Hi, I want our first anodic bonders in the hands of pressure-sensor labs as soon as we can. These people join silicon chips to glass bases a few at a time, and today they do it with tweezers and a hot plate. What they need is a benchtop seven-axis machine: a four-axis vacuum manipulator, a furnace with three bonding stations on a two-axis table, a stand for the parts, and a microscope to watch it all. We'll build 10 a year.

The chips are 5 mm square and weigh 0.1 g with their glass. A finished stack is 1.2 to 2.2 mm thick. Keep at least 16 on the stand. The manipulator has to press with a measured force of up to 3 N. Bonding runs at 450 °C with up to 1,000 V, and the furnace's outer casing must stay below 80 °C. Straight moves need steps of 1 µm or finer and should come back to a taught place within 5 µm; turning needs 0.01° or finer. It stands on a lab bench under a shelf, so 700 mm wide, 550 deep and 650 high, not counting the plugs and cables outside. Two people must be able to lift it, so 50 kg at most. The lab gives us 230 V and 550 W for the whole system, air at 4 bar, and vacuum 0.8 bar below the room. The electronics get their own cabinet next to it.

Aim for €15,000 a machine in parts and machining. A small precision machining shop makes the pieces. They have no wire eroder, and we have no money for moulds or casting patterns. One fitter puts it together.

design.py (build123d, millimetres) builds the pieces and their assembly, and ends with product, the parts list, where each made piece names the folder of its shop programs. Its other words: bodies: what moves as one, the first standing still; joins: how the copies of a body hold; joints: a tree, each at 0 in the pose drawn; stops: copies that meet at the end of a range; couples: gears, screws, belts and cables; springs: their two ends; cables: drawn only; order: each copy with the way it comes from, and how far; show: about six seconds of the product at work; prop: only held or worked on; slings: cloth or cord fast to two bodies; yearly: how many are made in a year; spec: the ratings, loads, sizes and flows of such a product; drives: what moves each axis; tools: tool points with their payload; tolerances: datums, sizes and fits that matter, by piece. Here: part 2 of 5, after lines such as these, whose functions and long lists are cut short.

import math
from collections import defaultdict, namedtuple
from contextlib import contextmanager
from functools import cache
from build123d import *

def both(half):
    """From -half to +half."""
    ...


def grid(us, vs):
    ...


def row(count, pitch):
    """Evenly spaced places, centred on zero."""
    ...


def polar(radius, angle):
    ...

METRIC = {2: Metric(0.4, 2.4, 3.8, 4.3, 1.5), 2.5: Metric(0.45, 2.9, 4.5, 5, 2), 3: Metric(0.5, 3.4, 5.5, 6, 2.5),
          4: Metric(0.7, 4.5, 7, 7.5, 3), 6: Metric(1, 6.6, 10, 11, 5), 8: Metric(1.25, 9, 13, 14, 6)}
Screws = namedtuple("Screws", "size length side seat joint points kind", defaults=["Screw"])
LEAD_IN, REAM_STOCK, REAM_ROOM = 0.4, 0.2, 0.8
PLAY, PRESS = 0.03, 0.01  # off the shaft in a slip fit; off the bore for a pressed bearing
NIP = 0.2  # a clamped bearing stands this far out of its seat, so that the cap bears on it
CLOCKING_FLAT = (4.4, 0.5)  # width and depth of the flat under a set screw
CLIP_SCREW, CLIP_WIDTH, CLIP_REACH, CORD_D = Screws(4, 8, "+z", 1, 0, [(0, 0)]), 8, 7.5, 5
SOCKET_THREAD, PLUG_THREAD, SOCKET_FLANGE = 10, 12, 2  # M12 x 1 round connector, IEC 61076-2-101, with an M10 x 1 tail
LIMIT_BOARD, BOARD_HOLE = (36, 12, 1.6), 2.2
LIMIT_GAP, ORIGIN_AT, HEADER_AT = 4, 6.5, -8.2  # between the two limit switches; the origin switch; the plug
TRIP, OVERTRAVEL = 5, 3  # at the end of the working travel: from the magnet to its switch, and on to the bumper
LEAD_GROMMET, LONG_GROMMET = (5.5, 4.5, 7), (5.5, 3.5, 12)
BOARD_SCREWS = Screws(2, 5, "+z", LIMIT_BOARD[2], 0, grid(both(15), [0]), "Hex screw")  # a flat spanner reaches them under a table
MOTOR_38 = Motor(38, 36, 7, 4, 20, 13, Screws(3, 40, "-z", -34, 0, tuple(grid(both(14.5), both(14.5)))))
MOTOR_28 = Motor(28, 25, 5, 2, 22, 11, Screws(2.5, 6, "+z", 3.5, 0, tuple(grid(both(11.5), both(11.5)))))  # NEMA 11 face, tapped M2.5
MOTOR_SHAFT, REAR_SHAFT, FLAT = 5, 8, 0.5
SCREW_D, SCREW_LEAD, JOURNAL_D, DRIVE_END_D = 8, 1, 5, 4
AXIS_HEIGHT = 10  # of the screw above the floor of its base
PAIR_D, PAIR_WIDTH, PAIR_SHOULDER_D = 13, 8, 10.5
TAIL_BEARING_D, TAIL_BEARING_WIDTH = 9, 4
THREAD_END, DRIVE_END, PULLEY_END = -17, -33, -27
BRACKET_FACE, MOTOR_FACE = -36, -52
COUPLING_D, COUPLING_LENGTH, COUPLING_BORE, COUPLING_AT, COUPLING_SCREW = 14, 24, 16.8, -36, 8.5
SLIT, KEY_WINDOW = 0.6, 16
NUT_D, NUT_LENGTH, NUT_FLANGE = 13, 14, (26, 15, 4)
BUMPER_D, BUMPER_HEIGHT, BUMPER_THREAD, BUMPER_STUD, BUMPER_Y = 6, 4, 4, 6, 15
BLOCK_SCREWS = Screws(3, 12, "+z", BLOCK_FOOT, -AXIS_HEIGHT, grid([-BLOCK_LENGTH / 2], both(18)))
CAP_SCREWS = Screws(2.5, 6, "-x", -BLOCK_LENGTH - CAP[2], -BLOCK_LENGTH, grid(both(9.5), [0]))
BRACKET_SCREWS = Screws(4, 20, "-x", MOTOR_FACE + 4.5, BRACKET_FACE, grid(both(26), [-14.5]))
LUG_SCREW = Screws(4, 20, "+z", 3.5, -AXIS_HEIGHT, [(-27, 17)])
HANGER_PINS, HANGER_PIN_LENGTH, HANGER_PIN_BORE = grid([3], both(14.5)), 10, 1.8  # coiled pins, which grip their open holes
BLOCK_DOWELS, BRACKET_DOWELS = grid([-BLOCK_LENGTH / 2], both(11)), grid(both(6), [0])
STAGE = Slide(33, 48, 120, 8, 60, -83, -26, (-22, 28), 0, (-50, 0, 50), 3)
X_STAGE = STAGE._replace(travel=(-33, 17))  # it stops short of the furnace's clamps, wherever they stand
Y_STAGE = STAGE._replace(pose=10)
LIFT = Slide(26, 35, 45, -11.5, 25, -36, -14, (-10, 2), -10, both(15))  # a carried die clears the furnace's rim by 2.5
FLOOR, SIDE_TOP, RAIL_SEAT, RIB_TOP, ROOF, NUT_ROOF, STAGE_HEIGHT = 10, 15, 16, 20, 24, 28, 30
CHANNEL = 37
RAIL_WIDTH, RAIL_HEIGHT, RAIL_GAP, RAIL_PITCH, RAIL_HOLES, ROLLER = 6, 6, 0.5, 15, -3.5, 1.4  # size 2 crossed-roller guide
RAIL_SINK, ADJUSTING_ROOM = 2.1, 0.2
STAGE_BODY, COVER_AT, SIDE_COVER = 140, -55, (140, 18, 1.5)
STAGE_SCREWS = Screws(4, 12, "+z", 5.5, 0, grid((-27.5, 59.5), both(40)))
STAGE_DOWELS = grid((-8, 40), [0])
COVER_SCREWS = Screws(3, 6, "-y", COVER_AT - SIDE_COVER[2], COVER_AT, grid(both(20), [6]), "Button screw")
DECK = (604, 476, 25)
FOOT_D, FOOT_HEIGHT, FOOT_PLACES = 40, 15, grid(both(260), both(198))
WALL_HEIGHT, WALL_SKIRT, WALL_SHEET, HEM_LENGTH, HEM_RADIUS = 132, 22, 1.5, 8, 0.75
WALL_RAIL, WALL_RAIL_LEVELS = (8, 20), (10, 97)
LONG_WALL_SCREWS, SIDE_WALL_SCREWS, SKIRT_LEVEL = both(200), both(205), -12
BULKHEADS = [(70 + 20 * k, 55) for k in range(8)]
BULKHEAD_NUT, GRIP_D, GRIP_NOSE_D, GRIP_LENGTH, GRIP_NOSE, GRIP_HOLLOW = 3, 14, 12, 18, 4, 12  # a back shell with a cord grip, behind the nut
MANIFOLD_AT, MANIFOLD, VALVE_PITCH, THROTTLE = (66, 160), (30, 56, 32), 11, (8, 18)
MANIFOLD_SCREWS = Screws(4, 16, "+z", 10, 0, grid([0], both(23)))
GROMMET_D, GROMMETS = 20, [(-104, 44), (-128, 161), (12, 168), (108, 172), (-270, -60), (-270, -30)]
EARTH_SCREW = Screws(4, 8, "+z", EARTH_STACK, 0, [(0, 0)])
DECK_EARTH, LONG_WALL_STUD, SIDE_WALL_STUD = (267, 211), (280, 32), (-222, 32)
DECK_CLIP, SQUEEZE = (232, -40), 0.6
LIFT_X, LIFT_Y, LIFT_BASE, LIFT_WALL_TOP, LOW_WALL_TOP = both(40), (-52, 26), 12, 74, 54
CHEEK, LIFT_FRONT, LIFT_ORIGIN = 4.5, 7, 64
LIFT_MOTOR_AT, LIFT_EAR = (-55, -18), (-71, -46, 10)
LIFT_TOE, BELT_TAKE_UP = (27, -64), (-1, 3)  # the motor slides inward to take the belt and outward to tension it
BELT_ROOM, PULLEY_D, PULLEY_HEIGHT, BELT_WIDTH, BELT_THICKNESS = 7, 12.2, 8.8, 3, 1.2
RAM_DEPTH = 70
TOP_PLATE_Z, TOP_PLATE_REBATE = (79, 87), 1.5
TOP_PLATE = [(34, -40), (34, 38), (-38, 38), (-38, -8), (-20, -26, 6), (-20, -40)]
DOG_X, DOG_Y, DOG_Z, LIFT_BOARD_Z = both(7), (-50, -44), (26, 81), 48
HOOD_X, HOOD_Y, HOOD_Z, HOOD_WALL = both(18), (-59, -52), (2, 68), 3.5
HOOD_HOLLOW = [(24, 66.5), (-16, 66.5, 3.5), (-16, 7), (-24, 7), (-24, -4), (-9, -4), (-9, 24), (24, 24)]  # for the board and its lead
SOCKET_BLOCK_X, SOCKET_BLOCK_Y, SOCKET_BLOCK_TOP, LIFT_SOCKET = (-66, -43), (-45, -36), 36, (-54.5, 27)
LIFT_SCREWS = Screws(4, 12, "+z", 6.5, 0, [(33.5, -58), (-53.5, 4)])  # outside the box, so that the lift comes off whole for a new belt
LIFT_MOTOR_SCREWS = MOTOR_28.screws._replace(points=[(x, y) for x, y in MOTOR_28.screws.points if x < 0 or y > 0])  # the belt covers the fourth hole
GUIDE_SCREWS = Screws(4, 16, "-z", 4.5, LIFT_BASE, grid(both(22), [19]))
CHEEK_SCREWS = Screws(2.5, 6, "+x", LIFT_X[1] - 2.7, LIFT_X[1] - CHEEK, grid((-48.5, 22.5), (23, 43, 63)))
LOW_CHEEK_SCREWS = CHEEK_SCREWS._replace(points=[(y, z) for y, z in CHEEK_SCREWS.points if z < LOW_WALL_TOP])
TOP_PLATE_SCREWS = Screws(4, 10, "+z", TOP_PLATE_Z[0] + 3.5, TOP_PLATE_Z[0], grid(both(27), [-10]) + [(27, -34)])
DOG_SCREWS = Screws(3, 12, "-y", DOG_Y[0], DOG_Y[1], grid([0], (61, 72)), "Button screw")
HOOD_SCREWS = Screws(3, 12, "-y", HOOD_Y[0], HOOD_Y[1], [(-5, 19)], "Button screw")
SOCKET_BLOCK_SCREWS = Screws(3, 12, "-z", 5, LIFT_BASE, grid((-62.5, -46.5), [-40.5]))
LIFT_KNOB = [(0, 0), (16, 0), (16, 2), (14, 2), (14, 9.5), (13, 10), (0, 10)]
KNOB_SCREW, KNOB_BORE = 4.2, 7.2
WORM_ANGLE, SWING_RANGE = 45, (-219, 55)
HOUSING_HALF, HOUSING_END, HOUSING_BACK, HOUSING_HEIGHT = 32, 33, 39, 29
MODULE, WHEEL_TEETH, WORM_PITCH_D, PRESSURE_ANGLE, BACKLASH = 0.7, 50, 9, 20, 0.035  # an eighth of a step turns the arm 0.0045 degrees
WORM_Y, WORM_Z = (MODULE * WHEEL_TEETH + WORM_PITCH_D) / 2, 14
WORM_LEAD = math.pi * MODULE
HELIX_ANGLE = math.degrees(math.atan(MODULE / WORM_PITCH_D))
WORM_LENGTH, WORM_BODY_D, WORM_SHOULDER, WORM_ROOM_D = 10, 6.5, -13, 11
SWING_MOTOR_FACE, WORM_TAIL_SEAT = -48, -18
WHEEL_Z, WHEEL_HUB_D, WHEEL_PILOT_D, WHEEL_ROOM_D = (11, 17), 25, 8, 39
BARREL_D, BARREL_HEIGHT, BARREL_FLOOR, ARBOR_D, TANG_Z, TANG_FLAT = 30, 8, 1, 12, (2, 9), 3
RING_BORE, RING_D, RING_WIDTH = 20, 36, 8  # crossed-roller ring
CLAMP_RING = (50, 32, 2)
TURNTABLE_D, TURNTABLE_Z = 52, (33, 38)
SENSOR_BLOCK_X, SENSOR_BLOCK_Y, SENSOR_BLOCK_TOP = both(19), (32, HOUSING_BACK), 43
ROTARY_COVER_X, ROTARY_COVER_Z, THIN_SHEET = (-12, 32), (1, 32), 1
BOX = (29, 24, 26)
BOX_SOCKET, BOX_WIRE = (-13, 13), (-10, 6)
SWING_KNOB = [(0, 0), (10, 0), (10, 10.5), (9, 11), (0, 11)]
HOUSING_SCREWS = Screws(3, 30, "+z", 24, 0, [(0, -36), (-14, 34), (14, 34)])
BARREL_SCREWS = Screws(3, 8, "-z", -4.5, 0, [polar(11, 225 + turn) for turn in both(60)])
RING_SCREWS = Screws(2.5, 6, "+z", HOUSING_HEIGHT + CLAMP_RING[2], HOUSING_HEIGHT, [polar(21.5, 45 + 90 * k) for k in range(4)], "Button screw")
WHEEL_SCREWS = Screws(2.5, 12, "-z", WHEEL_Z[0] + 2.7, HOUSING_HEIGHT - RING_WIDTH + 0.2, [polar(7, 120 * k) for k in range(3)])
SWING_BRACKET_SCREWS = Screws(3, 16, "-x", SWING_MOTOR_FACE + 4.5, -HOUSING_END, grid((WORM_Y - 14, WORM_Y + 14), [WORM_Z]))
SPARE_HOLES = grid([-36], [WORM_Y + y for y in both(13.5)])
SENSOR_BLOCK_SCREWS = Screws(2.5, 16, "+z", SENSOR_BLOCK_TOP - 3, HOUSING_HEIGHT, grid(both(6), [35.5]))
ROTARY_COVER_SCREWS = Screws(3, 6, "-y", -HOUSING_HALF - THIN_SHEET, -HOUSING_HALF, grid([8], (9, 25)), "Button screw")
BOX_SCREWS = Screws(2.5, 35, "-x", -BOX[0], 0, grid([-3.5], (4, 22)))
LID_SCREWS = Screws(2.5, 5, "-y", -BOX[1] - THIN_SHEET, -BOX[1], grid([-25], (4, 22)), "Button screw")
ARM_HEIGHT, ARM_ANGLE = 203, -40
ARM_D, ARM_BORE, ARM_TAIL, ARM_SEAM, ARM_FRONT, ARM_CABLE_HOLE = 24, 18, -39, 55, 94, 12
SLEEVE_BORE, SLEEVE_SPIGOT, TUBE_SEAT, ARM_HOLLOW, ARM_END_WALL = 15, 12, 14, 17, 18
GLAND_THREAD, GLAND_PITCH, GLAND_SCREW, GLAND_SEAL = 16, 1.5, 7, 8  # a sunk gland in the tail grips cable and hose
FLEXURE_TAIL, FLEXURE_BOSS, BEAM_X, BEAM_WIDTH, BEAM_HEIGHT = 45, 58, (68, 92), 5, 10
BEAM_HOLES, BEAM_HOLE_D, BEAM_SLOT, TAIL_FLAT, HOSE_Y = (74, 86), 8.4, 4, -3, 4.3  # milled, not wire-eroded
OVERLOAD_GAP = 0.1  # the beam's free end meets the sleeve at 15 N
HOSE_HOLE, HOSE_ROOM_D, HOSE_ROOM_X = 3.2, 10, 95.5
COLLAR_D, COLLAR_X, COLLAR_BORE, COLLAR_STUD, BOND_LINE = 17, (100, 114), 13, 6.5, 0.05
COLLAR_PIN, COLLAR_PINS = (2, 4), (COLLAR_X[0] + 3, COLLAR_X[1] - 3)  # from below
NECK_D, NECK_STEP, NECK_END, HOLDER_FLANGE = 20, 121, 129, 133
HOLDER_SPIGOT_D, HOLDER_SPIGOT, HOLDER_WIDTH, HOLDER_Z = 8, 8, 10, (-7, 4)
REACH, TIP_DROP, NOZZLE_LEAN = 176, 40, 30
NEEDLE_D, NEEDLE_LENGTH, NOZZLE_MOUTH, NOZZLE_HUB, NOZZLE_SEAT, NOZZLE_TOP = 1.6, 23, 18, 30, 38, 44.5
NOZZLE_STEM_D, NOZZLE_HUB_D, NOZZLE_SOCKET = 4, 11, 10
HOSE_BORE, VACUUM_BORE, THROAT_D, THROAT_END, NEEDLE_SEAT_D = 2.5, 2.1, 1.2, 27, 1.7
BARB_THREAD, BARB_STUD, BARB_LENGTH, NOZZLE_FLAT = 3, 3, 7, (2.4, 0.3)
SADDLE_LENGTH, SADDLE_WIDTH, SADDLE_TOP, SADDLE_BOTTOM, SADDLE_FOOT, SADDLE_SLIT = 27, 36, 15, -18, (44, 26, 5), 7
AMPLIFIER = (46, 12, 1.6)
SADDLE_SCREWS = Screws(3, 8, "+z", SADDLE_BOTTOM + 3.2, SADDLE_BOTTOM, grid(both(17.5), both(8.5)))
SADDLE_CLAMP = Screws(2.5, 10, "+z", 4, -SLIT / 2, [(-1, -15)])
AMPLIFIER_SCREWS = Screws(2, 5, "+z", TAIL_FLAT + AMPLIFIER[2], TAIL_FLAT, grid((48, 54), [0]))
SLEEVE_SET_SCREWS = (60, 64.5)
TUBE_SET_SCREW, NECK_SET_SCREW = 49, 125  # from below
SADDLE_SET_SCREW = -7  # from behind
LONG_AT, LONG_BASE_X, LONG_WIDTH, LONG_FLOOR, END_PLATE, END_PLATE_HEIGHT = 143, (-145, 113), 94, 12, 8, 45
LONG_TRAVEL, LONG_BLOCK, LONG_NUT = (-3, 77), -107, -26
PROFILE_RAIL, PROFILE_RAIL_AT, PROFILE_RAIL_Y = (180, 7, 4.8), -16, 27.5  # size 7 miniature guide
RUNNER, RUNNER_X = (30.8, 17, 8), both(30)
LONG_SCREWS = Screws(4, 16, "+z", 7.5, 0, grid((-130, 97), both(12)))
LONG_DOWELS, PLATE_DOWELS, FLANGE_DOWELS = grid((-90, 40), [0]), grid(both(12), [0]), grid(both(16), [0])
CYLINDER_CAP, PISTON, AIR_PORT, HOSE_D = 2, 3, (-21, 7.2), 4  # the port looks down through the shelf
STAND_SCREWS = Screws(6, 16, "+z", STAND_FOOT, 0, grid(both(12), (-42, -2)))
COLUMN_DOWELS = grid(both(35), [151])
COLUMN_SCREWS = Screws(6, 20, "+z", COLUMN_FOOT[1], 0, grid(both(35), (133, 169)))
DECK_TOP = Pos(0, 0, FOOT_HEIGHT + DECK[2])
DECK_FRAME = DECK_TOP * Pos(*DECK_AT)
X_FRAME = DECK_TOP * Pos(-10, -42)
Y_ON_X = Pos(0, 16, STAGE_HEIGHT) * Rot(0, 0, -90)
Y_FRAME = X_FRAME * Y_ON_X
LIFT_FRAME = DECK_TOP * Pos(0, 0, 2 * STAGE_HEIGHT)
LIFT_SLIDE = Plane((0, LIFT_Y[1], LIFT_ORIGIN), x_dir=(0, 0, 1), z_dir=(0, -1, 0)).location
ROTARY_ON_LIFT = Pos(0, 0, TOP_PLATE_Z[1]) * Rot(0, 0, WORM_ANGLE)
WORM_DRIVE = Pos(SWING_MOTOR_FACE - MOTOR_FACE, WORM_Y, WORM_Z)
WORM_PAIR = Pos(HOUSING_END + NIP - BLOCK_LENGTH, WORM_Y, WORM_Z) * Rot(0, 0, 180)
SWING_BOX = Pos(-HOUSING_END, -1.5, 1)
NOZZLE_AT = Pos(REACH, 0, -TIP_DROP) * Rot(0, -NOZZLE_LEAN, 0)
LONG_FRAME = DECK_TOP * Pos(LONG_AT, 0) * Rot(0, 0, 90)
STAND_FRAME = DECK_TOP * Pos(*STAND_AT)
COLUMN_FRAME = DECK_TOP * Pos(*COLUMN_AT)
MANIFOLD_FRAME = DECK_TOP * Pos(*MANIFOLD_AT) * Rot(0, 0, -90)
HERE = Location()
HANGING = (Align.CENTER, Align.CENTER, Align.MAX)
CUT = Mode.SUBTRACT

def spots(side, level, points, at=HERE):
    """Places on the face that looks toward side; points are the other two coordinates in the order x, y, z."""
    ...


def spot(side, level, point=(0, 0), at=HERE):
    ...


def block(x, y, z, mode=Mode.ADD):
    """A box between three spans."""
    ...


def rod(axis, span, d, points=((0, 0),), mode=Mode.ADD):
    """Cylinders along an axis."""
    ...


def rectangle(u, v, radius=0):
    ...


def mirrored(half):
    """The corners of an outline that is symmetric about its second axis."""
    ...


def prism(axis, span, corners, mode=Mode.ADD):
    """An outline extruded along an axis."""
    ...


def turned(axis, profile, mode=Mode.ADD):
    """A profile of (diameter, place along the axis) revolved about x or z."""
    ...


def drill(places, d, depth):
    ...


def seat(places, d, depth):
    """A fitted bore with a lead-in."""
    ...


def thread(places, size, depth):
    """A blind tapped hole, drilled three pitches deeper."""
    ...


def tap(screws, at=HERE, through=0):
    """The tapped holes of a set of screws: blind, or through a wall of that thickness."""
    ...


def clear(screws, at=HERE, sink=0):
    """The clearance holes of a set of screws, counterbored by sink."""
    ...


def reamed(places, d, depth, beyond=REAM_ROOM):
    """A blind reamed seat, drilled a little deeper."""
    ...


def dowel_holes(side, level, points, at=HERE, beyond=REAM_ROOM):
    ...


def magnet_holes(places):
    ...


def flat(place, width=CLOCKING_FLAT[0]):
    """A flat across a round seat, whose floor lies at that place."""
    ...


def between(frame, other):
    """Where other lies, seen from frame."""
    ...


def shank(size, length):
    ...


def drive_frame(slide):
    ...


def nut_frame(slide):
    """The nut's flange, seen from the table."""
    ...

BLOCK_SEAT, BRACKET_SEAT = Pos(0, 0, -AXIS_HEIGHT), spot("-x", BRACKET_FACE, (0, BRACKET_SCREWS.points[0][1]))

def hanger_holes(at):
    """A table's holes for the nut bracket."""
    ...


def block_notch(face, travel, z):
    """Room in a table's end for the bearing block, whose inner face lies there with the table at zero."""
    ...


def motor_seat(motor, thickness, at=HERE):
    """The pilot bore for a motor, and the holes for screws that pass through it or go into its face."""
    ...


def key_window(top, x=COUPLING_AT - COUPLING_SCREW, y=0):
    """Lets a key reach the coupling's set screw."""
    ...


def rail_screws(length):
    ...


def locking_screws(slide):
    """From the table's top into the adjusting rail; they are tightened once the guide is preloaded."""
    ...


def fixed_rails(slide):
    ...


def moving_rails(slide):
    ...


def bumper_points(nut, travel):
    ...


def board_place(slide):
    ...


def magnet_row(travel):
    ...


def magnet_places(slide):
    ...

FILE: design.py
def slide_base(slide, x, board=True):
    """The guide bed between the two ends x, on a floor that is already there, with its holes."""
    for way in both(1):
        inner, rail = CHANNEL / 2, slide.way - RAIL_WIDTH
        rib = RIB_TOP if rail - inner > 3 else RAIL_SEAT + 2
        section = [(inner, FLOOR), (inner, rib), (rail, rib), (rail, RAIL_SEAT), (slide.way - RAIL_GAP, RAIL_SEAT)]
        if way < 0 and board:
            section += [(slide.way - RAIL_GAP, FLOOR)]
        else:
            section += [(slide.way - RAIL_GAP, SIDE_TOP), (slide.half, SIDE_TOP), (slide.half, FLOOR)]
        prism("x", x, [(way * y, z) for y, z in section])
    for place in fixed_rails(slide):
        tap(rail_screws(slide.rail), place)
    block_holes(drive_frame(slide))
    bumper_holes(slide)
    if board:
        tap(BOARD_SCREWS, board_place(slide))


def block_holes(drive):
    tap(BLOCK_SCREWS, drive)
    dowel_holes("+z", 0, BLOCK_DOWELS, drive * BLOCK_SEAT)


def bumper_holes(slide):
    drill(spots("+z", FLOOR, bumper_points(slide.nut, slide.travel)), BUMPER_THREAD, FLOOR)


def slide_table(slide, top=STAGE_HEIGHT):
    """A table with its rail seats, the tunnel for the nut and its holes."""
    x, skirt, rail_top = both(slide.table), slide.way + RAIL_WIDTH, RAIL_SEAT + RAIL_HEIGHT
    fixed, adjusting = moving_rails(slide)
    prism("x", x, mirrored([(slide.half, top), (slide.half, RAIL_SEAT), (skirt, RAIL_SEAT), (skirt, rail_top), (slide.way, rail_top), (slide.way, ROOF)]))
    block(x, (-skirt - ADJUSTING_ROOM, -skirt), (RAIL_SEAT, rail_top), CUT)
    prism("z", (ROOF, NUT_ROOF), rectangle((x[0] - 5, slide.nut + 2), both(NUT_FLANGE[0] / 2 + 0.5), 3.2), CUT)
    block(x, both(8.5), (ROOF, NUT_ROOF), CUT)
    block_notch(slide.block, slide.travel, (ROOF, STAGE_HEIGHT))
    hanger_holes(nut_frame(slide))
    drill(spots("-y", -slide.half, grid(slide.preload, [RAIL_SEAT + RAIL_HEIGHT / 2])), 3, slide.half - skirt)
    tap(rail_screws(slide.rail), fixed)
    if slide is LIFT:  # its adjusting rail is locked through the guide plate
        tap(rail_screws(slide.rail), adjusting)
    else:
        clear(locking_screws(slide), sink=RAM_DEPTH)
        magnet_holes(magnet_places(slide))


def bracket_holes(slide, lug=True):
    tap(BRACKET_SCREWS, drive_frame(slide))
    dowel_holes("+z", 0, BRACKET_DOWELS, drive_frame(slide) * BRACKET_SEAT)
    if lug:
        tap(LUG_SCREW, drive_frame(slide), through=FLOOR)


@cache
def make_stage_base():
    with BuildPart() as part:
        end = STAGE_BODY / 2
        prism("z", (0, FLOOR), [(STAGE.block + BRACKET_FACE, -STAGE.half), (-end, -STAGE.half, 4.5), (-end, COVER_AT), (end, COVER_AT),
                                (end, STAGE.half), (STAGE.block + BRACKET_FACE, STAGE.half)])
        slide_base(STAGE, both(end))
        bumper_holes(X_STAGE)
        bracket_holes(STAGE)
        clear(STAGE_SCREWS, sink=FLOOR)
        dowel_holes("-z", 0, STAGE_DOWELS)
        tap(COVER_SCREWS)
    return part.part


Y_TABLE = Y_FRAME * Pos(Y_STAGE.pose, 0)


@cache
def make_stage_table():
    with BuildPart() as part:
        slide_table(X_STAGE)
        magnet_holes(magnet_places(Y_STAGE))
        tap(STAGE_SCREWS, Y_ON_X)
        dowel_holes("+z", 0, STAGE_DOWELS, Y_ON_X, beyond=2)
        tap(LIFT_SCREWS._replace(points=LIFT_SCREWS.points[:1]), between(Y_TABLE, LIFT_FRAME))  # the lift's other screw takes a hole of the stage pattern
    return part.part


@cache
def make_side_cover():
    with BuildPart() as part:
        prism("y", (COVER_SCREWS.seat, COVER_AT), rectangle(both(SIDE_COVER[0] / 2), (1, 1 + SIDE_COVER[1]), 1))
        clear(COVER_SCREWS)
    return part.part


# ================================================================ Deck and surround
def wall_screws(places, levels):
    """In a wall's frame: x along it, y outward from its inner face."""
    return Screws(4, 8, "+y", WALL_SHEET, 0, grid(places, levels), "Button screw")


LONG_WALLS = [Rot(0, 0, turn) * Pos(0, DECK[1] / 2) for turn in (0, 180)]
SIDE_WALLS = [Rot(0, 0, turn) * Pos(0, DECK[0] / 2) for turn in (-90, 90)]
DECK_EARTHS = [Rot(0, 0, turn) * Pos(*DECK_EARTH) * Rot(0, 0, -90) for turn in (0, 180)]
DECK_CLIP_FRAME = DECK_TOP * Pos(*DECK_CLIP) * Rot(0, 0, 90)
GRIP_SEAT = spot("-z", -WALL_SHEET - BULKHEAD_NUT)
OUTLETS = spots("+x", MANIFOLD[0] / 2, grid(row(3, VALVE_PITCH), [MANIFOLD_SCREWS.seat / 2]))


def bulkhead_places(wall):
    return spots("+y", WALL_SHEET, [(-along, z) for along, z in BULKHEADS], wall)


@cache
def make_deck():
    with BuildPart() as part:
        block(both(DECK[0] / 2), both(DECK[1] / 2), (-DECK[2], 0))
        for screws, frame in ((STAGE_SCREWS, X_FRAME), (LONG_SCREWS, LONG_FRAME), (STAND_SCREWS, STAND_FRAME), (COLUMN_SCREWS, COLUMN_FRAME),
                              (MANIFOLD_SCREWS, MANIFOLD_FRAME), (CLIP_SCREW, DECK_CLIP_FRAME)):
            tap(screws, between(DECK_FRAME, frame))
        for place in DECK_EARTHS:
            tap(EARTH_SCREW, place)
        dowel_holes("+z", 0, COLUMN_DOWELS, between(DECK_FRAME, COLUMN_FRAME))
        dowel_holes("+z", 0, STAGE_DOWELS, between(DECK_FRAME, X_FRAME))
        dowel_holes("+z", 0, LONG_DOWELS, between(DECK_FRAME, LONG_FRAME))
        drill(spots("+z", 0, GROMMETS, between(DECK_FRAME, DECK_TOP)), GROMMET_D, DECK[2])
        thread(spots("-z", -DECK[2], FOOT_PLACES), 8, 15)
        for walls, places in ((LONG_WALLS, LONG_WALL_SCREWS), (SIDE_WALLS, SIDE_WALL_SCREWS)):
            for wall in walls:
                tap(wall_screws((*places, 0), [SKIRT_LEVEL]), wall)
    return part.part


@cache
def make_foot():
    with BuildPart() as part:
        turned("z", [(0, 0), (FOOT_D - 4, 0), (FOOT_D, 2), (FOOT_D, FOOT_HEIGHT), (8, FOOT_HEIGHT), (8, FOOT_HEIGHT + 12), (0, FOOT_HEIGHT + 12)])
    return part.part


@cache
def make_grommet():
    with BuildPart() as part:
        turned("z", [(GROMMET_D - 3, -DECK[2]), (GROMMET_D, -DECK[2]), (GROMMET_D, 0), (GROMMET_D - 1, 0), (GROMMET_D - 3, -1)])
    return part.part


def hemmed_wall(length, places, stud):
    """A wall sheet whose top edge is folded outward."""
    outer = HEM_RADIUS + WALL_SHEET
    fold = WALL_HEIGHT - outer
    rod("x", both(length / 2), 2 * outer, [(outer, fold)])
    rod("x", both(length / 2), 2 * HEM_RADIUS, [(outer, fold)], CUT)
    block(both(length), both(10), (0, fold), CUT)
    block(both(length / 2), (0, WALL_SHEET), (-WALL_SKIRT, fold))
    block(both(length / 2), (2 * outer - WALL_SHEET, 2 * outer), (fold - HEM_LENGTH, fold))
    clear(wall_screws((*places, 0), [SKIRT_LEVEL]))
    clear(wall_screws(places, WALL_RAIL_LEVELS))
    clear(wall_screws(*zip(stud)))


CORNER_SCREWS = wall_screws(both((DECK[1] - WALL_RAIL[0]) / 2), WALL_RAIL_LEVELS[1:])


@cache
def make_long_wall():
    with BuildPart() as part:
        hemmed_wall(DECK[0], LONG_WALL_SCREWS, LONG_WALL_STUD)
    return part.part


@cache
def make_side_wall():
    with BuildPart() as part:
        hemmed_wall(DECK[1] + 2 * WALL_SHEET, SIDE_WALL_SCREWS, SIDE_WALL_STUD)
        clear(CORNER_SCREWS)
        drill(bulkhead_places(HERE), SOCKET_THREAD + 0.3, WALL_SHEET)
    return part.part


def wall_rail(length, places):
    block(both(length / 2), (-WALL_RAIL[0], 0), both(WALL_RAIL[1] / 2))
    tap(wall_screws(places, [0]), through=WALL_RAIL[0])


@cache
def make_long_wall_rail():
    with BuildPart() as part:
        wall_rail(DECK[0], LONG_WALL_SCREWS)
        thread([spot(side, end, (-WALL_RAIL[0] / 2, 0)) for side, end in zip(("-x", "+x"), both(DECK[0] / 2))], 4, 8)
    return part.part


@cache
def make_side_wall_rail():
    with BuildPart() as part:
        wall_rail(DECK[1] - 2 * WALL_RAIL[0] - 1, SIDE_WALL_SCREWS)
    return part.part


@cache
def make_valve_manifold():
    with BuildPart() as part:
        block(both(MANIFOLD[0] / 2), both(MANIFOLD[1] / 2), (0, MANIFOLD_SCREWS.seat))
        for y in row(3, VALVE_PITCH):
            block(both(MANIFOLD[0] / 2), (y - 5, y + 5), (MANIFOLD_SCREWS.seat, MANIFOLD[2]))
        clear(MANIFOLD_SCREWS)
        drill(OUTLETS, 5, 5)
    return part.part


@cache
def make_throttle():
    d, length = THROTTLE
    with BuildPart() as part:
        turned("z", shank(5, 4) + [(d, 0), (d, length), (0, length)])
        rod("y", (0, 12), 4, grid([0], (4, 10)))  # a needle for each way
        rod("z", (length - 5, length), HOSE_D, mode=CUT)
        rod("z", (-4, length), 1.5, mode=CUT)
    return part.part


# ================================================================ Lift
LIFT_SCREW_AT = (0, LIFT_Y[1] - FLOOR - AXIS_HEIGHT)
LIFT_MOTOR = spot("-z", LIFT_BASE, LIFT_MOTOR_AT)
LEFT_CHEEK = Pos(0, 0, LIFT_BASE + LIFT_WALL_TOP) * Rot(0, 180, 0)
CHEEKS = ((LOW_CHEEK_SCREWS, HERE), (CHEEK_SCREWS, LEFT_CHEEK))
LIFT_BOARD = Plane((0, HOOD_Y[0] + HOOD_WALL, LIFT_BOARD_Z), x_dir=(0, 0, 1), z_dir=(0, 1, 0)).location
DOG_MAGNETS = spots("-y", DOG_Y[0], [(0, LIFT_BOARD_Z + LIFT.pose - sum(LIFT.travel) / 2 + z) for z in magnet_row(LIFT.travel)])


def belt_shape(width):
    """A long slot from the motor's pulley to the screw's."""
    with BuildSketch() as sketch:
        SlotCenterPoint((Vector(LIFT_SCREW_AT) + Vector(LIFT_MOTOR_AT)) / 2, LIFT_SCREW_AT, width)
    return sketch.sketch


@cache
def make_lift_base():
    with BuildPart() as part:
        ear, front, back = LIFT_EAR
        prism("z", (0, LIFT_BASE), [(LIFT_X[1], LIFT_TOE[1], 2), (LIFT_X[1], LIFT_Y[1]), (LIFT_X[0], LIFT_Y[1]), (LIFT_X[0], back, 4.5), (ear, back, 2),
                                    (ear, front, 2), (LIFT_X[0], front, 4.5), (LIFT_X[0], LIFT_Y[0]), (LIFT_TOE[0], LIFT_Y[0], 4.5), (*LIFT_TOE, 2)])
        extrude(belt_shape(18), BELT_ROOM, mode=CUT)
        rod("z", (0, LIFT_BASE), 25, [LIFT_SCREW_AT], CUT)
        x, y = LIFT_MOTOR_AT
        prism("z", (0, LIFT_BASE - LIFT_MOTOR_SCREWS.seat), rectangle((ear - 6, x + 19), (y - 16, y + 16), 4.5), CUT)
        with BuildSketch():
            with Locations((x + sum(BELT_TAKE_UP) / 2, y)):
                SlotCenterToCenter(BELT_TAKE_UP[1] - BELT_TAKE_UP[0], MOTOR_28.spigot + 0.2)
                with Locations([(u, -v) for u, v in LIFT_MOTOR_SCREWS.points]):
                    SlotCenterToCenter(BELT_TAKE_UP[1] - BELT_TAKE_UP[0], METRIC[LIFT_MOTOR_SCREWS.size].clear)
        extrude(amount=LIFT_BASE, mode=CUT)
        clear(LIFT_SCREWS, sink=LIFT_BASE)
        clear(GUIDE_SCREWS, sink=LIFT_BASE)
        clear(SOCKET_BLOCK_SCREWS, sink=LIFT_BASE)
        dowel_holes("-z", 0, STAGE_DOWELS, between(LIFT_FRAME, Y_TABLE * Y_ON_X))
    return part.part


@cache
def make_lift_guide_plate():
    x, half, lift = (LIFT_BASE - LIFT_ORIGIN, LIFT_WALL_TOP - LIFT_ORIGIN + 2), LIFT_X[1] - CHEEK, LIFT_SLIDE.inverse()
    with BuildPart() as part:
        block(x, both(half), (0, FLOOR))
        slide_base(LIFT._replace(half=half), (LIFT.block + 1, x[1]), board=False)
        tap(GUIDE_SCREWS, lift)
        rod("z", (0, SIDE_TOP), METRIC[2].sink, [(x + LIFT.pose, y) for x, y in locking_screws(LIFT).points], CUT)  # for the adjusting rail's screws
        for screws, side in CHEEKS:
            tap(screws._replace(points=[(y, z) for y, z in screws.points if y > 0]), lift * side)
    return part.part


@cache
def make_lift_ram():
    lift = (LIFT_SLIDE * Pos(LIFT.pose, 0)).inverse()
    with BuildPart() as part:
        slide_table(LIFT, RAM_DEPTH)
        prism("x", both(LIFT.table), rectangle(both(21), (34, RAM_DEPTH - 11), 8.5), CUT)
        drill(spots("+z", RAM_DEPTH, HANGER_PINS, Pos(LIFT.nut, 0)), METRIC[3].clear, 15)  # the pins pass the front wall freely
        tap(TOP_PLATE_SCREWS, lift)
        tap(DOG_SCREWS, lift)
    return part.part


def cheek(top, screws):
    block((LIFT_X[1] - CHEEK, LIFT_X[1]), LIFT_Y, (LIFT_BASE, top))
    clear(screws, sink=CHEEK)


@cache
def make_lift_cheek():
    with BuildPart() as part:
        cheek(LIFT_WALL_TOP, CHEEK_SCREWS)
    return part.part


@cache
def make_low_lift_cheek():
    with BuildPart() as part:
        cheek(LOW_WALL_TOP, LOW_CHEEK_SCREWS)
    return part.part


@cache
def make_lift_front():
    half, slot, sill = LIFT_X[1] - CHEEK, DOG_X[1] + 2, DOG_Z[0] - OVERTRAVEL - 1
    with BuildPart() as part:
        prism("y", (LIFT_Y[0], LIFT_Y[0] + LIFT_FRONT), [(-half, LIFT_BASE), (half, LIFT_BASE), (half, LOW_WALL_TOP), (slot, LOW_WALL_TOP), (slot, sill, 3.5),
                                                         (-slot, sill, 3.5), (-slot, LIFT_WALL_TOP), (-half, LIFT_WALL_TOP)])
        for screws, side in CHEEKS:
            tap(screws._replace(points=[(y, z) for y, z in screws.points if y < 0]), side)
        tap(HOOD_SCREWS, through=LIFT_FRONT)
    return part.part


@cache
def make_lift_hood():
    with BuildPart() as part:
        block(HOOD_X, HOOD_Y, HOOD_Z)
        prism("y", (HOOD_Y[0] + HOOD_WALL, HOOD_Y[1]), HOOD_HOLLOW, CUT)
        clear(HOOD_SCREWS)
        tap(BOARD_SCREWS, LIFT_BOARD, through=HOOD_WALL)
    return part.part


@cache
def make_lift_dog():
    with BuildPart() as part:
        block(DOG_X, DOG_Y, DOG_Z)
        clear(DOG_SCREWS)
        magnet_holes(DOG_MAGNETS)
    return part.part


@cache
def make_lift_top():
    with BuildPart() as part:
        prism("z", TOP_PLATE_Z, TOP_PLATE)
        block(LIFT_X, (LIFT_Y[1] - ROOF - 1, LIFT_X[1]), (TOP_PLATE_Z[0], TOP_PLATE_Z[0] + TOP_PLATE_REBATE), CUT)  # clears the guide plate
        clear(BARREL_SCREWS, ROTARY_ON_LIFT, sink=4)
        clear(TOP_PLATE_SCREWS, sink=4.5)
        tap(HOUSING_SCREWS, ROTARY_ON_LIFT, through=TOP_PLATE_Z[1] - TOP_PLATE_Z[0])
    return part.part


@cache
def make_socket_block():
    with BuildPart() as part:
        prism("y", SOCKET_BLOCK_Y, [(SOCKET_BLOCK_X[0], LIFT_BASE), (SOCKET_BLOCK_X[1], LIFT_BASE), (SOCKET_BLOCK_X[1], SOCKET_BLOCK_TOP, 3),
                                    (SOCKET_BLOCK_X[0], SOCKET_BLOCK_TOP, 3)])
        rod("y", SOCKET_BLOCK_Y, SOCKET_THREAD, [LIFT_SOCKET], CUT)
        tap(SOCKET_BLOCK_SCREWS)
    return part.part


@cache
def make_pulley(bore):
    """The hub stands on z = 0; the set screw comes from +y."""
    with BuildPart() as part:
        turned("z", [(bore, 0), (15, 0), (15, 4.8), (PULLEY_D, 4.8), (PULLEY_D, PULLEY_HEIGHT - 0.6), (15, PULLEY_HEIGHT - 0.6), (15, PULLEY_HEIGHT),
                     (bore, PULLEY_HEIGHT)])
        drill([spot("+y", 7.5, (0, 2.3))], 3, 7.5)
    return part.part


@cache
def make_belt():
    with BuildPart() as part:
        extrude(belt_shape(PULLEY_D + 2 * BELT_THICKNESS), BELT_WIDTH)
        extrude(belt_shape(PULLEY_D), BELT_WIDTH, mode=CUT)
    return part.part


def knob(profile):
    turned("z", profile)
    reamed([spot("-z", 0)], MOTOR_SHAFT, KNOB_BORE)
    drill([spot("+y", 8, (0, KNOB_SCREW))], 3, 8)

@cache
def make_lift_knob():
    with BuildPart() as part:
        knob(LIFT_KNOB)
    return part.part


@cache
def make_swing_knob():
    with BuildPart() as part:
        knob(SWING_KNOB)
    return part.part


# ================================================================ Rotary stage
SQUARE_ON = Rot(0, 0, -WORM_ANGLE)
WORM_TAIL = spot("+x", WORM_TAIL_SEAT + TAIL_BEARING_WIDTH, (WORM_Y, WORM_Z))
SWING_BOARD = spot("-y", SENSOR_BLOCK_Y[0], (0, 36))
# Each magnet trips its limit switch at one end of the swing.
LIMIT_ANGLE = math.degrees((LIMIT_GAP + 2 * TRIP) / TURNTABLE_D)
TABLE_TURN = ARM_ANGLE - WORM_ANGLE
TABLE_MAGNETS = [Rot(0, 0, round(90 - end - TABLE_TURN - way * LIMIT_ANGLE)) * spot("+x", TURNTABLE_D / 2, (0, sum(TURNTABLE_Z) / 2)) for end,
                 way in zip(SWING_RANGE, both(1))]


@cache
def make_rotary_housing():
    corner, worm = HOUSING_HALF * math.sqrt(2), [(WORM_Y, WORM_Z)]
    with BuildPart() as part:
        prism("z", (0, HOUSING_HEIGHT), [(0, -corner), (HOUSING_END, HOUSING_END - corner), (HOUSING_END, HOUSING_BACK), (-HOUSING_END, HOUSING_BACK),
                                         (-HOUSING_END, HOUSING_END - corner)])
        drill([spot("+z", HOUSING_HEIGHT)], CLAMP_RING[0] + 1, NIP)
        seat([spot("+z", HOUSING_HEIGHT - NIP)], RING_D, RING_WIDTH - NIP)
        rod("z", (0, HOUSING_HEIGHT), CLAMP_RING[1], mode=CUT)
        rod("z", (0, WHEEL_Z[1] + 1), WHEEL_ROOM_D, mode=CUT)
        seat(spots("+x", HOUSING_END, worm), PAIR_D, PAIR_WIDTH - NIP)
        rod("x", (WORM_TAIL_SEAT + TAIL_BEARING_WIDTH, HOUSING_END), WORM_ROOM_D, worm, CUT)
        rod("x", (-HOUSING_END, WORM_TAIL_SEAT), COUPLING_D + 2, worm, CUT)
        seat([WORM_TAIL], TAIL_BEARING_D - PRESS, TAIL_BEARING_WIDTH)
        drill([spot("+z", HOUSING_HEIGHT - WORM_Z, (COUPLING_AT + COUPLING_SCREW, 0), WORM_DRIVE)], 6.5, 12)  # key hole
        tap(CAP_SCREWS, WORM_PAIR)
        tap(RING_SCREWS)
        tap(SWING_BRACKET_SCREWS)
        tap(SENSOR_BLOCK_SCREWS)
        tap(BOX_SCREWS, SWING_BOX)
        tap(ROTARY_COVER_SCREWS, SQUARE_ON)
        clear(HOUSING_SCREWS, sink=5)
    return part.part


@cache
def make_clamp_ring():
    with BuildPart() as part:
        rod("z", (RING_SCREWS.joint, RING_SCREWS.seat), CLAMP_RING[0])
        rod("z", (RING_SCREWS.joint, RING_SCREWS.seat), CLAMP_RING[1], mode=CUT)
        clear(RING_SCREWS)
    return part.part


TURNTABLE = [(0, TANG_Z[0]), (WHEEL_PILOT_D - 1, TANG_Z[0]), (WHEEL_PILOT_D - PLAY, TANG_Z[0] + 0.5), (WHEEL_PILOT_D - PLAY, WHEEL_SCREWS.joint),
             (RING_BORE - 1, WHEEL_SCREWS.joint), (RING_BORE, WHEEL_SCREWS.joint + 0.5), (RING_BORE, HOUSING_HEIGHT), (WHEEL_HUB_D, HOUSING_HEIGHT),
             (WHEEL_HUB_D, TURNTABLE_Z[0]), (TURNTABLE_D, TURNTABLE_Z[0]), (TURNTABLE_D, TURNTABLE_Z[1]), (0, TURNTABLE_Z[1])]


@cache
def make_turntable():
    with BuildPart() as part:
        turned("z", TURNTABLE)
        block((TANG_FLAT, WHEEL_PILOT_D), both(WHEEL_PILOT_D), TANG_Z, CUT)
        tap(WHEEL_SCREWS)
        tap(SADDLE_SCREWS, Pos(0, 0, TURNTABLE_Z[1] - SADDLE_BOTTOM), through=TURNTABLE_Z[1] - TURNTABLE_Z[0])
        magnet_holes(TABLE_MAGNETS)
    return part.part


def arbor(play, mode=Mode.ADD):
    """The spring's arbor with the collar that keeps it in its barrel."""
    rod("z", (BARREL_FLOOR - play, BARREL_HEIGHT), ARBOR_D + 2 * play, mode=mode)
    rod("z", (BARREL_FLOOR - play, 2 * BARREL_FLOOR + play), ARBOR_D + 3 + 2 * play, mode=mode)


@cache
def make_spring_barrel():
    with BuildPart() as part:
        rod("z", (0, BARREL_HEIGHT), BARREL_D)
        arbor(0.3, CUT)
        tap(BARREL_SCREWS, through=BARREL_HEIGHT)
    return part.part


@cache
def make_spring_arbor():
    with BuildPart() as part:
        arbor(0)
        with BuildSketch():
            Circle(WHEEL_PILOT_D / 2)
            split(bisect_by=Plane.YZ.offset(TANG_FLAT + PLAY), keep=Keep.BOTTOM)
        extrude(amount=BARREL_HEIGHT, mode=CUT)
    return part.part


def wheel_outline():
    """Involute teeth, with the middle of one on the x axis."""
    pitch = MODULE * WHEEL_TEETH / 2
    base = pitch * math.cos(math.radians(PRESSURE_ANGLE))
    involute = lambda r: math.degrees(math.tan(math.acos(base / r)) - math.acos(base / r))
    half = lambda r: 90 / WHEEL_TEETH - math.degrees(BACKLASH / 2 / pitch) + involute(pitch) - involute(r)
    radii, step = (pitch - 1.25 * MODULE, pitch, pitch + MODULE), 360 / WHEEL_TEETH
    edges = []
    for k in range(WHEEL_TEETH):
        rise, fall = [polar(r, k * step - half(r)) for r in radii], [polar(r, k * step + half(r)) for r in reversed(radii)]
        edges += [Edge.make_three_point_arc(*rise), Edge.make_line(rise[2], fall[0]), Edge.make_three_point_arc(*fall),
                  Edge.make_line(fall[2], polar(radii[0], (k + 1) * step - half(radii[0])))]
    return Face(Wire(edges))


@cache
def make_worm_wheel():
    width = WHEEL_Z[1] - WHEEL_Z[0]
    twist = math.degrees(width * math.tan(math.radians(HELIX_ANGLE)) / (MODULE * WHEEL_TEETH / 2))
    with BuildPart() as part:
        add(Solid.extrude_linear_with_rotation(Pos(0, 0, WHEEL_Z[0]) * Rot(0, 0, -twist / 2) * wheel_outline(), (0, 0, WHEEL_Z[0]), (0, 0, width), twist))
        rod("z", (WHEEL_Z[1], HOUSING_HEIGHT - RING_WIDTH), WHEEL_HUB_D)
        seat([spot("+z", HOUSING_HEIGHT - RING_WIDTH)], WHEEL_PILOT_D, HOUSING_HEIGHT)
        clear(WHEEL_SCREWS, Rot(0, 0, TABLE_TURN), sink=2.7)
    return part.part


WORM_D = WORM_PITCH_D + 2 * MODULE
WORM_ROOT_D = WORM_PITCH_D - 2.5 * MODULE
WORM_GROOVE = WORM_LEAD / 2 + BACKLASH - 2.5 * MODULE * math.tan(math.radians(PRESSURE_ANGLE))  # its width at the root
WORM_START, WORM_JOURNAL, WORM_END = SWING_MOTOR_FACE - MOTOR_FACE + DRIVE_END, HOUSING_END + NIP - PAIR_WIDTH, HOUSING_END + 3.5
WORM = [(0, WORM_START), (DRIVE_END_D - 0.8, WORM_START), (DRIVE_END_D - PLAY, WORM_START + LEAD_IN), (DRIVE_END_D - PLAY, WORM_SHOULDER),
        (WORM_BODY_D, WORM_SHOULDER), (WORM_BODY_D, -WORM_LENGTH / 2), (WORM_D, -WORM_LENGTH / 2), (WORM_D, WORM_LENGTH / 2), (WORM_BODY_D, WORM_LENGTH / 2),
        (WORM_BODY_D, WORM_JOURNAL), (JOURNAL_D, WORM_JOURNAL), (JOURNAL_D, WORM_END - LEAD_IN), (JOURNAL_D - 0.8, WORM_END), (0, WORM_END)]


@cache
def make_worm():
    """Along z, right-handed, one start."""
    rise = (WORM_D - WORM_ROOT_D) / 2 + 0.1
    mouth = WORM_GROOVE / 2 + rise * math.tan(math.radians(PRESSURE_ANGLE))
    with BuildPart() as groove:
        with BuildLine():
            Helix(WORM_LEAD, WORM_LEAD, WORM_PITCH_D / 2)
        with BuildSketch(Plane.XZ):
            Polygon((WORM_ROOT_D / 2, -WORM_GROOVE / 2), (WORM_ROOT_D / 2 + rise, -mouth), (WORM_ROOT_D / 2 + rise, mouth), (WORM_ROOT_D / 2, WORM_GROOVE / 2),
                    align=None)
        sweep(is_frenet=True)
    with BuildPart() as part:
        turned("z", WORM)
        for turn in range(-3, 3):
            add(Pos(0, 0, turn * WORM_LEAD) * groove.part, mode=CUT)
        block(both(2), (DRIVE_END_D / 2 - FLAT, 3), (WORM_START, WORM_START + 8), CUT)
    return part.part


@cache
def make_swing_bracket():
    with BuildPart() as part:
        prism("x", (SWING_MOTOR_FACE, -HOUSING_END), rectangle((WORM_Y - 20, WORM_Y + 20), (WORM_Z - 19, WORM_Z + 19), 1.5))
        motor_seat(MOTOR_38, -HOUSING_END - SWING_MOTOR_FACE, WORM_DRIVE)
        key_window(WORM_Z + 19, WORM_DRIVE.position.X + COUPLING_AT - COUPLING_SCREW, WORM_Y)
        clear(SWING_BRACKET_SCREWS, sink=4.5)
        thread(spots("+z", WORM_Z + 19, SPARE_HOLES), 3, 5)
    return part.part


@cache
def make_rotary_cover():
    with BuildPart() as part:
        prism("y", (ROTARY_COVER_SCREWS.seat, -HOUSING_HALF), rectangle(ROTARY_COVER_X, ROTARY_COVER_Z, 1))
        clear(ROTARY_COVER_SCREWS)
    return part.part


@cache
def make_sensor_block():
    with BuildPart() as part:
        block(SENSOR_BLOCK_X, SENSOR_BLOCK_Y, (HOUSING_HEIGHT, SENSOR_BLOCK_TOP))
        clear(SENSOR_BLOCK_SCREWS, sink=3)
        tap(BOARD_SCREWS, SWING_BOARD, through=SENSOR_BLOCK_Y[1] - SENSOR_BLOCK_Y[0])
    return part.part


BOX_LEADS = spot("+y", 0, (-18, BOX_SOCKET[1]))


@cache
def make_connector_box():
    with BuildPart() as part:
        block((-BOX[0], 0), (-BOX[1], 0), (0, BOX[2]))
        prism("y", (-BOX[1], -7), rectangle((8 - BOX[0], -2.5), (2.5, BOX[2] - 2.5), 3.2), CUT)
        drill([spot("-x", -BOX[0], BOX_SOCKET)], SOCKET_THREAD, 8)
        drill([BOX_LEADS], LEAD_GROMMET[0], LEAD_GROMMET[2])  # motor leads
        drill([spot("+x", 0, BOX_WIRE)], LONG_GROMMET[0], LONG_GROMMET[2] - END_PLATE)  # switch leads
        clear(BOX_SCREWS)
        tap(LID_SCREWS)
    return part.part


@cache
def make_box_lid():
    with BuildPart() as part:
        prism("y", (LID_SCREWS.seat, -BOX[1]), rectangle((-BOX[0], 0), (0, BOX[2]), 1))
        clear(LID_SCREWS)
    return part.part


# ================================================================ Arm
def flat_below(x, d):
    return spot("-z", CLOCKING_FLAT[1] - d / 2, (x, 0))


# Each round seat is clocked by a screw on a flat, or by a pin.
TUBE_FLAT = spot("+y", ARM_D / 2 - CLOCKING_FLAT[1], (SADDLE_SET_SCREW, 0))
SLEEVE_FLAT, HOLDER_FLAT = flat_below(TUBE_SET_SCREW, ARM_BORE), flat_below(NECK_SET_SCREW, HOLDER_SPIGOT_D)
FLEXURE_FLAT = SLEEVE_BORE / 2 - CLOCKING_FLAT[1]
STEM_FLAT = spot("-y", NOZZLE_FLAT[1] - NOZZLE_STEM_D / 2, (0, NOZZLE_SEAT + 3.5)) * Rot(0, 0, 90)


@cache
def make_saddle():
    half, x = SADDLE_WIDTH / 2, both(SADDLE_LENGTH / 2)
    with BuildPart() as part:
        rod("x", x, SADDLE_WIDTH, [(0, SADDLE_TOP - half)])
        block(x, both(half), (SADDLE_BOTTOM - 5, SADDLE_TOP - half), CUT)
        block(x, both(half), (SADDLE_BOTTOM, SADDLE_TOP - half))
        block(both(SADDLE_FOOT[0] / 2), both(SADDLE_FOOT[1] / 2), (SADDLE_BOTTOM, SADDLE_BOTTOM + SADDLE_FOOT[2]))
        block(both(10.5), both(half), (SADDLE_BOTTOM, SADDLE_BOTTOM + 3), CUT)
        seat([spot("+x", x[1])], ARM_D, SADDLE_LENGTH)
        block(x, (-half, 0), both(SLIT / 2), CUT)
        block((SADDLE_SLIT - SLIT, SADDLE_SLIT), both(half), (0, SADDLE_TOP), CUT)
        clear(SADDLE_CLAMP, sink=SADDLE_TOP)
        tap(SADDLE_CLAMP)
        clear(SADDLE_SCREWS, sink=2)
        rod("y", (0, half), 3, [(SADDLE_SET_SCREW, 0)], CUT)
    return part.part


SLEEVE_START = ARM_SEAM - SLEEVE_SPIGOT
ARM_TUBE = [(ARM_D - 3, ARM_TAIL), (ARM_D - PLAY, ARM_TAIL + 1.5), (ARM_D - PLAY, ARM_SEAM - LEAD_IN), (ARM_D - 0.8, ARM_SEAM)]
ARM_SLEEVE = [(ARM_BORE - 1, SLEEVE_START), (ARM_BORE - PLAY, SLEEVE_START + 0.5), (ARM_BORE - PLAY, ARM_SEAM), (ARM_D - 0.8, ARM_SEAM),
              (ARM_D, ARM_SEAM + LEAD_IN),
              (ARM_D, ARM_FRONT - LEAD_IN), (ARM_D - 0.8, ARM_FRONT)]
STUD_D, STOP_D = COLLAR_BORE - 2 * BOND_LINE, SLEEVE_BORE - 2 * OVERLOAD_GAP
FLEXURE = [(SLEEVE_BORE - 1, FLEXURE_TAIL), (SLEEVE_BORE - PLAY, FLEXURE_TAIL + 0.5), (SLEEVE_BORE - PLAY, BEAM_X[0]), (STOP_D, BEAM_X[0] + 1),
           (STOP_D, ARM_FRONT + 0.5), (COLLAR_D, ARM_FRONT + 0.5), (COLLAR_D, COLLAR_X[0]), (STUD_D, COLLAR_X[0]),
           (STUD_D, COLLAR_X[0] + COLLAR_STUD - LEAD_IN), (STUD_D - 2 * LEAD_IN, COLLAR_X[0] + COLLAR_STUD)]
NECK = [(STUD_D - 2 * LEAD_IN, COLLAR_X[1] - COLLAR_STUD), (STUD_D, COLLAR_X[1] - COLLAR_STUD + LEAD_IN), (STUD_D, COLLAR_X[1]), (COLLAR_D, COLLAR_X[1]),
        (COLLAR_D, NECK_STEP), (NECK_D, NECK_STEP), (NECK_D, NECK_END - LEAD_IN), (NECK_D - 0.8, NECK_END)]
HOLDER = [(HOLDER_SPIGOT_D - 1, NECK_END - HOLDER_SPIGOT), (HOLDER_SPIGOT_D - PLAY, NECK_END - HOLDER_SPIGOT + 0.5), (HOLDER_SPIGOT_D - PLAY, NECK_END),
          (NECK_D - 0.8, NECK_END), (NECK_D, NECK_END + LEAD_IN), (NECK_D, HOLDER_FLANGE)]
NOZZLE = [(3.4, NOZZLE_MOUTH), (7, NOZZLE_HUB), (NOZZLE_HUB_D - 2, NOZZLE_HUB), (NOZZLE_HUB_D, NOZZLE_HUB + 1), (NOZZLE_HUB_D, NOZZLE_SEAT - 1),
          (NOZZLE_HUB_D - 2, NOZZLE_SEAT), (NOZZLE_STEM_D - PLAY, NOZZLE_SEAT), (NOZZLE_STEM_D - PLAY, NOZZLE_TOP - LEAD_IN), (NOZZLE_STEM_D - 0.8, NOZZLE_TOP)]
HOLDER_BORE_END = REACH - TIP_DROP * math.tan(math.radians(NOZZLE_LEAN))
NOZZLE_SCREW = spot("-y", -HOLDER_WIDTH / 2, (0, STEM_FLAT.position.Z), NOZZLE_AT)
BARB_SEAT = spot("-x", HOLDER[0][1])
PIN_HOLES = spots("-z", -COLLAR_D / 2, grid(COLLAR_PINS, [0]))


def solid_of(contour):
    """Closes an outer contour on the axis."""
    return [(0, contour[0][1]), *contour, (0, contour[-1][1])]


def set_screw_hole(x, d):
    drill([spot("-z", -d / 2, (x, 0))], 3, d / 2)


@cache
def make_arm_tube():
    with BuildPart() as part:
        turned("x", solid_of(ARM_TUBE))
        seat([spot("+x", ARM_SEAM)], ARM_BORE, TUBE_SEAT)
        drill([spot("+x", ARM_SEAM)], ARM_HOLLOW, ARM_SEAM - ARM_TAIL - ARM_END_WALL)
        for d, depth in ((GLAND_THREAD, GLAND_SCREW + 2), (GLAND_THREAD - GLAND_PITCH, GLAND_SCREW + GLAND_SEAL), (ARM_CABLE_HOLE, ARM_END_WALL)):
            drill([spot("-x", ARM_TAIL)], d, depth)
        flat(TUBE_FLAT)
        set_screw_hole(TUBE_SET_SCREW, ARM_D)
    return part.part


@cache
def make_gland_screw():
    with BuildPart() as part:
        rod("z", (-GLAND_SCREW, 0), GLAND_THREAD)
        seat([HERE], ARM_CABLE_HOLE, GLAND_SCREW)
        block(both(GLAND_THREAD), both(1), (-1.5, 0), CUT)
    return part.part


@cache
def make_arm_sleeve():
    with BuildPart() as part:
        turned("x", solid_of(ARM_SLEEVE))
        seat([spot("+x", ARM_FRONT)], SLEEVE_BORE, ARM_FRONT - SLEEVE_START)
        rod("z", (0, ARM_D / 2), 3, grid(SLEEVE_SET_SCREWS, [0]), CUT)
        flat(SLEEVE_FLAT)
    return part.part


@cache
def make_flexure():
    """The force sensor: a double beam whose four thin webs carry the gauges."""
    with BuildPart() as part:
        turned("x", solid_of(FLEXURE))
        for way in both(1):
            block(BEAM_X, (way * BEAM_WIDTH / 2, way * COLLAR_D), both(COLLAR_D), CUT)
            block(BEAM_X, both(COLLAR_D), (way * BEAM_HEIGHT / 2, way * COLLAR_D), CUT)
        rod("y", both(BEAM_WIDTH), BEAM_HOLE_D, grid(BEAM_HOLES, [0]), CUT)
        block(BEAM_HOLES, both(BEAM_WIDTH), both(BEAM_SLOT / 2), CUT)
        block((FLEXURE_TAIL, FLEXURE_BOSS), both(COLLAR_D), (TAIL_FLAT, COLLAR_D), CUT)
        rod("x", (HOSE_ROOM_X, COLLAR_X[1]), HOSE_ROOM_D, mode=CUT)
        rod("x", (FLEXURE_BOSS, COLLAR_X[0] - 1.5), HOSE_HOLE, [(HOSE_Y, 0)], CUT)  # vacuum hose
        rod("x", (FLEXURE_BOSS, BEAM_X[0]), HOSE_HOLE, [(-HOSE_Y, 0)], CUT)  # gauge leads
        tap(AMPLIFIER_SCREWS, through=SLEEVE_BORE)
        block((FLEXURE_BOSS, BEAM_X[0]), both(COLLAR_D), (FLEXURE_FLAT, COLLAR_D), CUT)
        drill(PIN_HOLES[:1], COLLAR_PIN[0], COLLAR_D / 2)
    return part.part


@cache
def make_strain_gauge():
    with BuildPart() as part:
        block(both(9), both(2), (0, 0.2))
    return part.part


@cache
def make_collar():
    with BuildPart() as part:
        rod("x", COLLAR_X, COLLAR_D)
        for side, end in zip(("-x", "+x"), COLLAR_X):
            seat([spot(side, end)], COLLAR_BORE, COLLAR_X[1] - COLLAR_X[0])
        drill(PIN_HOLES, COLLAR_PIN[0], COLLAR_D / 2)
    return part.part


@cache
def make_neck():
    with BuildPart() as part:
        turned("x", solid_of(NECK))
        seat([spot("+x", NECK_END)], HOLDER_SPIGOT_D, NECK_END - NECK[0][1])
        set_screw_hole(NECK_SET_SCREW, NECK_D)
        drill(PIN_HOLES[1:], COLLAR_PIN[0], COLLAR_D / 2)
    return part.part


def beside_nozzle(across, along):
    """A point of the arm's x-z plane, measured from the nozzle's tip."""
    point = (NOZZLE_AT * Pos(across, 0, along)).position
    return (point.X, point.Z)


@cache
def make_tip_holder():
    slope = math.tan(math.radians(NOZZLE_LEAN))
    toe, heel = beside_nozzle(4.5, NOZZLE_SEAT), beside_nozzle(-4.5, NOZZLE_SEAT)
    with BuildPart() as part:
        turned("x", solid_of(HOLDER))
        prism("y", both(HOLDER_WIDTH / 2), [(HOLDER_FLANGE, HOLDER_Z[0]), (heel[0] - (HOLDER_Z[0] - heel[1]) * slope, HOLDER_Z[0], 2.2), heel, toe,
                                            (toe[0] - (HOLDER_Z[1] - toe[1]) * slope, HOLDER_Z[1]), (HOLDER_FLANGE, HOLDER_Z[1])])
        seat([spot("-z", NOZZLE_SEAT, at=NOZZLE_AT)], NOZZLE_STEM_D, NOZZLE_SOCKET)
        with Locations(spot("-z", NOZZLE_SEAT + NOZZLE_SOCKET, at=NOZZLE_AT)):
            Cone(0, (NOZZLE_STEM_D - REAM_STOCK) / 2, 1.1, align=HANGING, mode=CUT)  # drill point
        rod("x", (HOLDER[0][1], HOLDER_BORE_END), HOSE_BORE, mode=CUT)
        drill([BARB_SEAT], BARB_THREAD, BARB_STUD + 2)
        drill([NOZZLE_SCREW], 2, HOLDER_WIDTH / 2)
        flat(HOLDER_FLAT)
    return part.part


@cache
def make_barb():
    with BuildPart() as part:
        turned("z", shank(BARB_THREAD, BARB_STUD) + [(2, 0), (2, BARB_LENGTH - 2), (2.6, BARB_LENGTH - 2), (1.7, BARB_LENGTH), (0, BARB_LENGTH)])
        prism("z", (0, 2.5), [polar(2.6, 60 * k) for k in range(6)])
        rod("z", (-BARB_STUD, BARB_LENGTH), THROAT_D, mode=CUT)
    return part.part


@cache
def make_nozzle():
    with BuildPart() as part:
        turned("z", solid_of(NOZZLE))
        rod("z", (NOZZLE_MOUTH, NEEDLE_LENGTH), NEEDLE_SEAT_D, mode=CUT)
        rod("z", (NEEDLE_LENGTH, NOZZLE_HUB), THROAT_D, mode=CUT)
        rod("z", (THROAT_END, NOZZLE_TOP), VACUUM_BORE, mode=CUT)
        flat(STEM_FLAT, NOZZLE_FLAT[0])
    return part.part


@cache
def make_needle():
    with BuildPart() as part:
        turned("z", [(0.6, -1), (1, -1), (NEEDLE_D, 10), (NEEDLE_D, NEEDLE_LENGTH), (0.6, NEEDLE_LENGTH)])
        split(bisect_by=Plane.XY.rotated((0, NOZZLE_LEAN, 0)))  # the bevel lies flat on the die
    return part.part


# ================================================================ Boards
@cache
def make_limit_board():
    with BuildPart() as part:
        block(both(LIMIT_BOARD[0] / 2), both(LIMIT_BOARD[1] / 2), (0, LIMIT_BOARD[2]))
        rod("z", (0, LIMIT_BOARD[2]), BOARD_HOLE, BOARD_SCREWS.points, CUT)
        for x, y in BOARD_SCREWS.points:  # open slots: the board pulls out sideways
            block((x - BOARD_HOLE / 2, x + BOARD_HOLE / 2), (y, LIMIT_BOARD[1]), (0, LIMIT_BOARD[2]), CUT)
    return part.part


AMPLIFIER_AT = FLEXURE_BOSS - 0.5 - AMPLIFIER[0] / 2
AMPLIFIER_HOLES = [(x - AMPLIFIER_AT, y) for x, y in AMPLIFIER_SCREWS.points]


@cache
def make_amplifier_board():
    with BuildPart() as part:
        block(both(AMPLIFIER[0] / 2), both(AMPLIFIER[1] / 2), (0, AMPLIFIER[2]))
        rod("z", (0, AMPLIFIER[2]), BOARD_HOLE, AMPLIFIER_HOLES, CUT)
    return part.part


# ================================================================ The furnace's long axis
PROFILE_RAILS = [Pos(PROFILE_RAIL_AT, y, LONG_FLOOR) for y in both(PROFILE_RAIL_Y)]
RUNNERS = [Pos(x, y, LONG_FLOOR) for y in both(PROFILE_RAIL_Y) for x in RUNNER_X]
LONG_NUT_PLACE = Pos(LONG_NUT, 0, LONG_FLOOR + AXIS_HEIGHT)
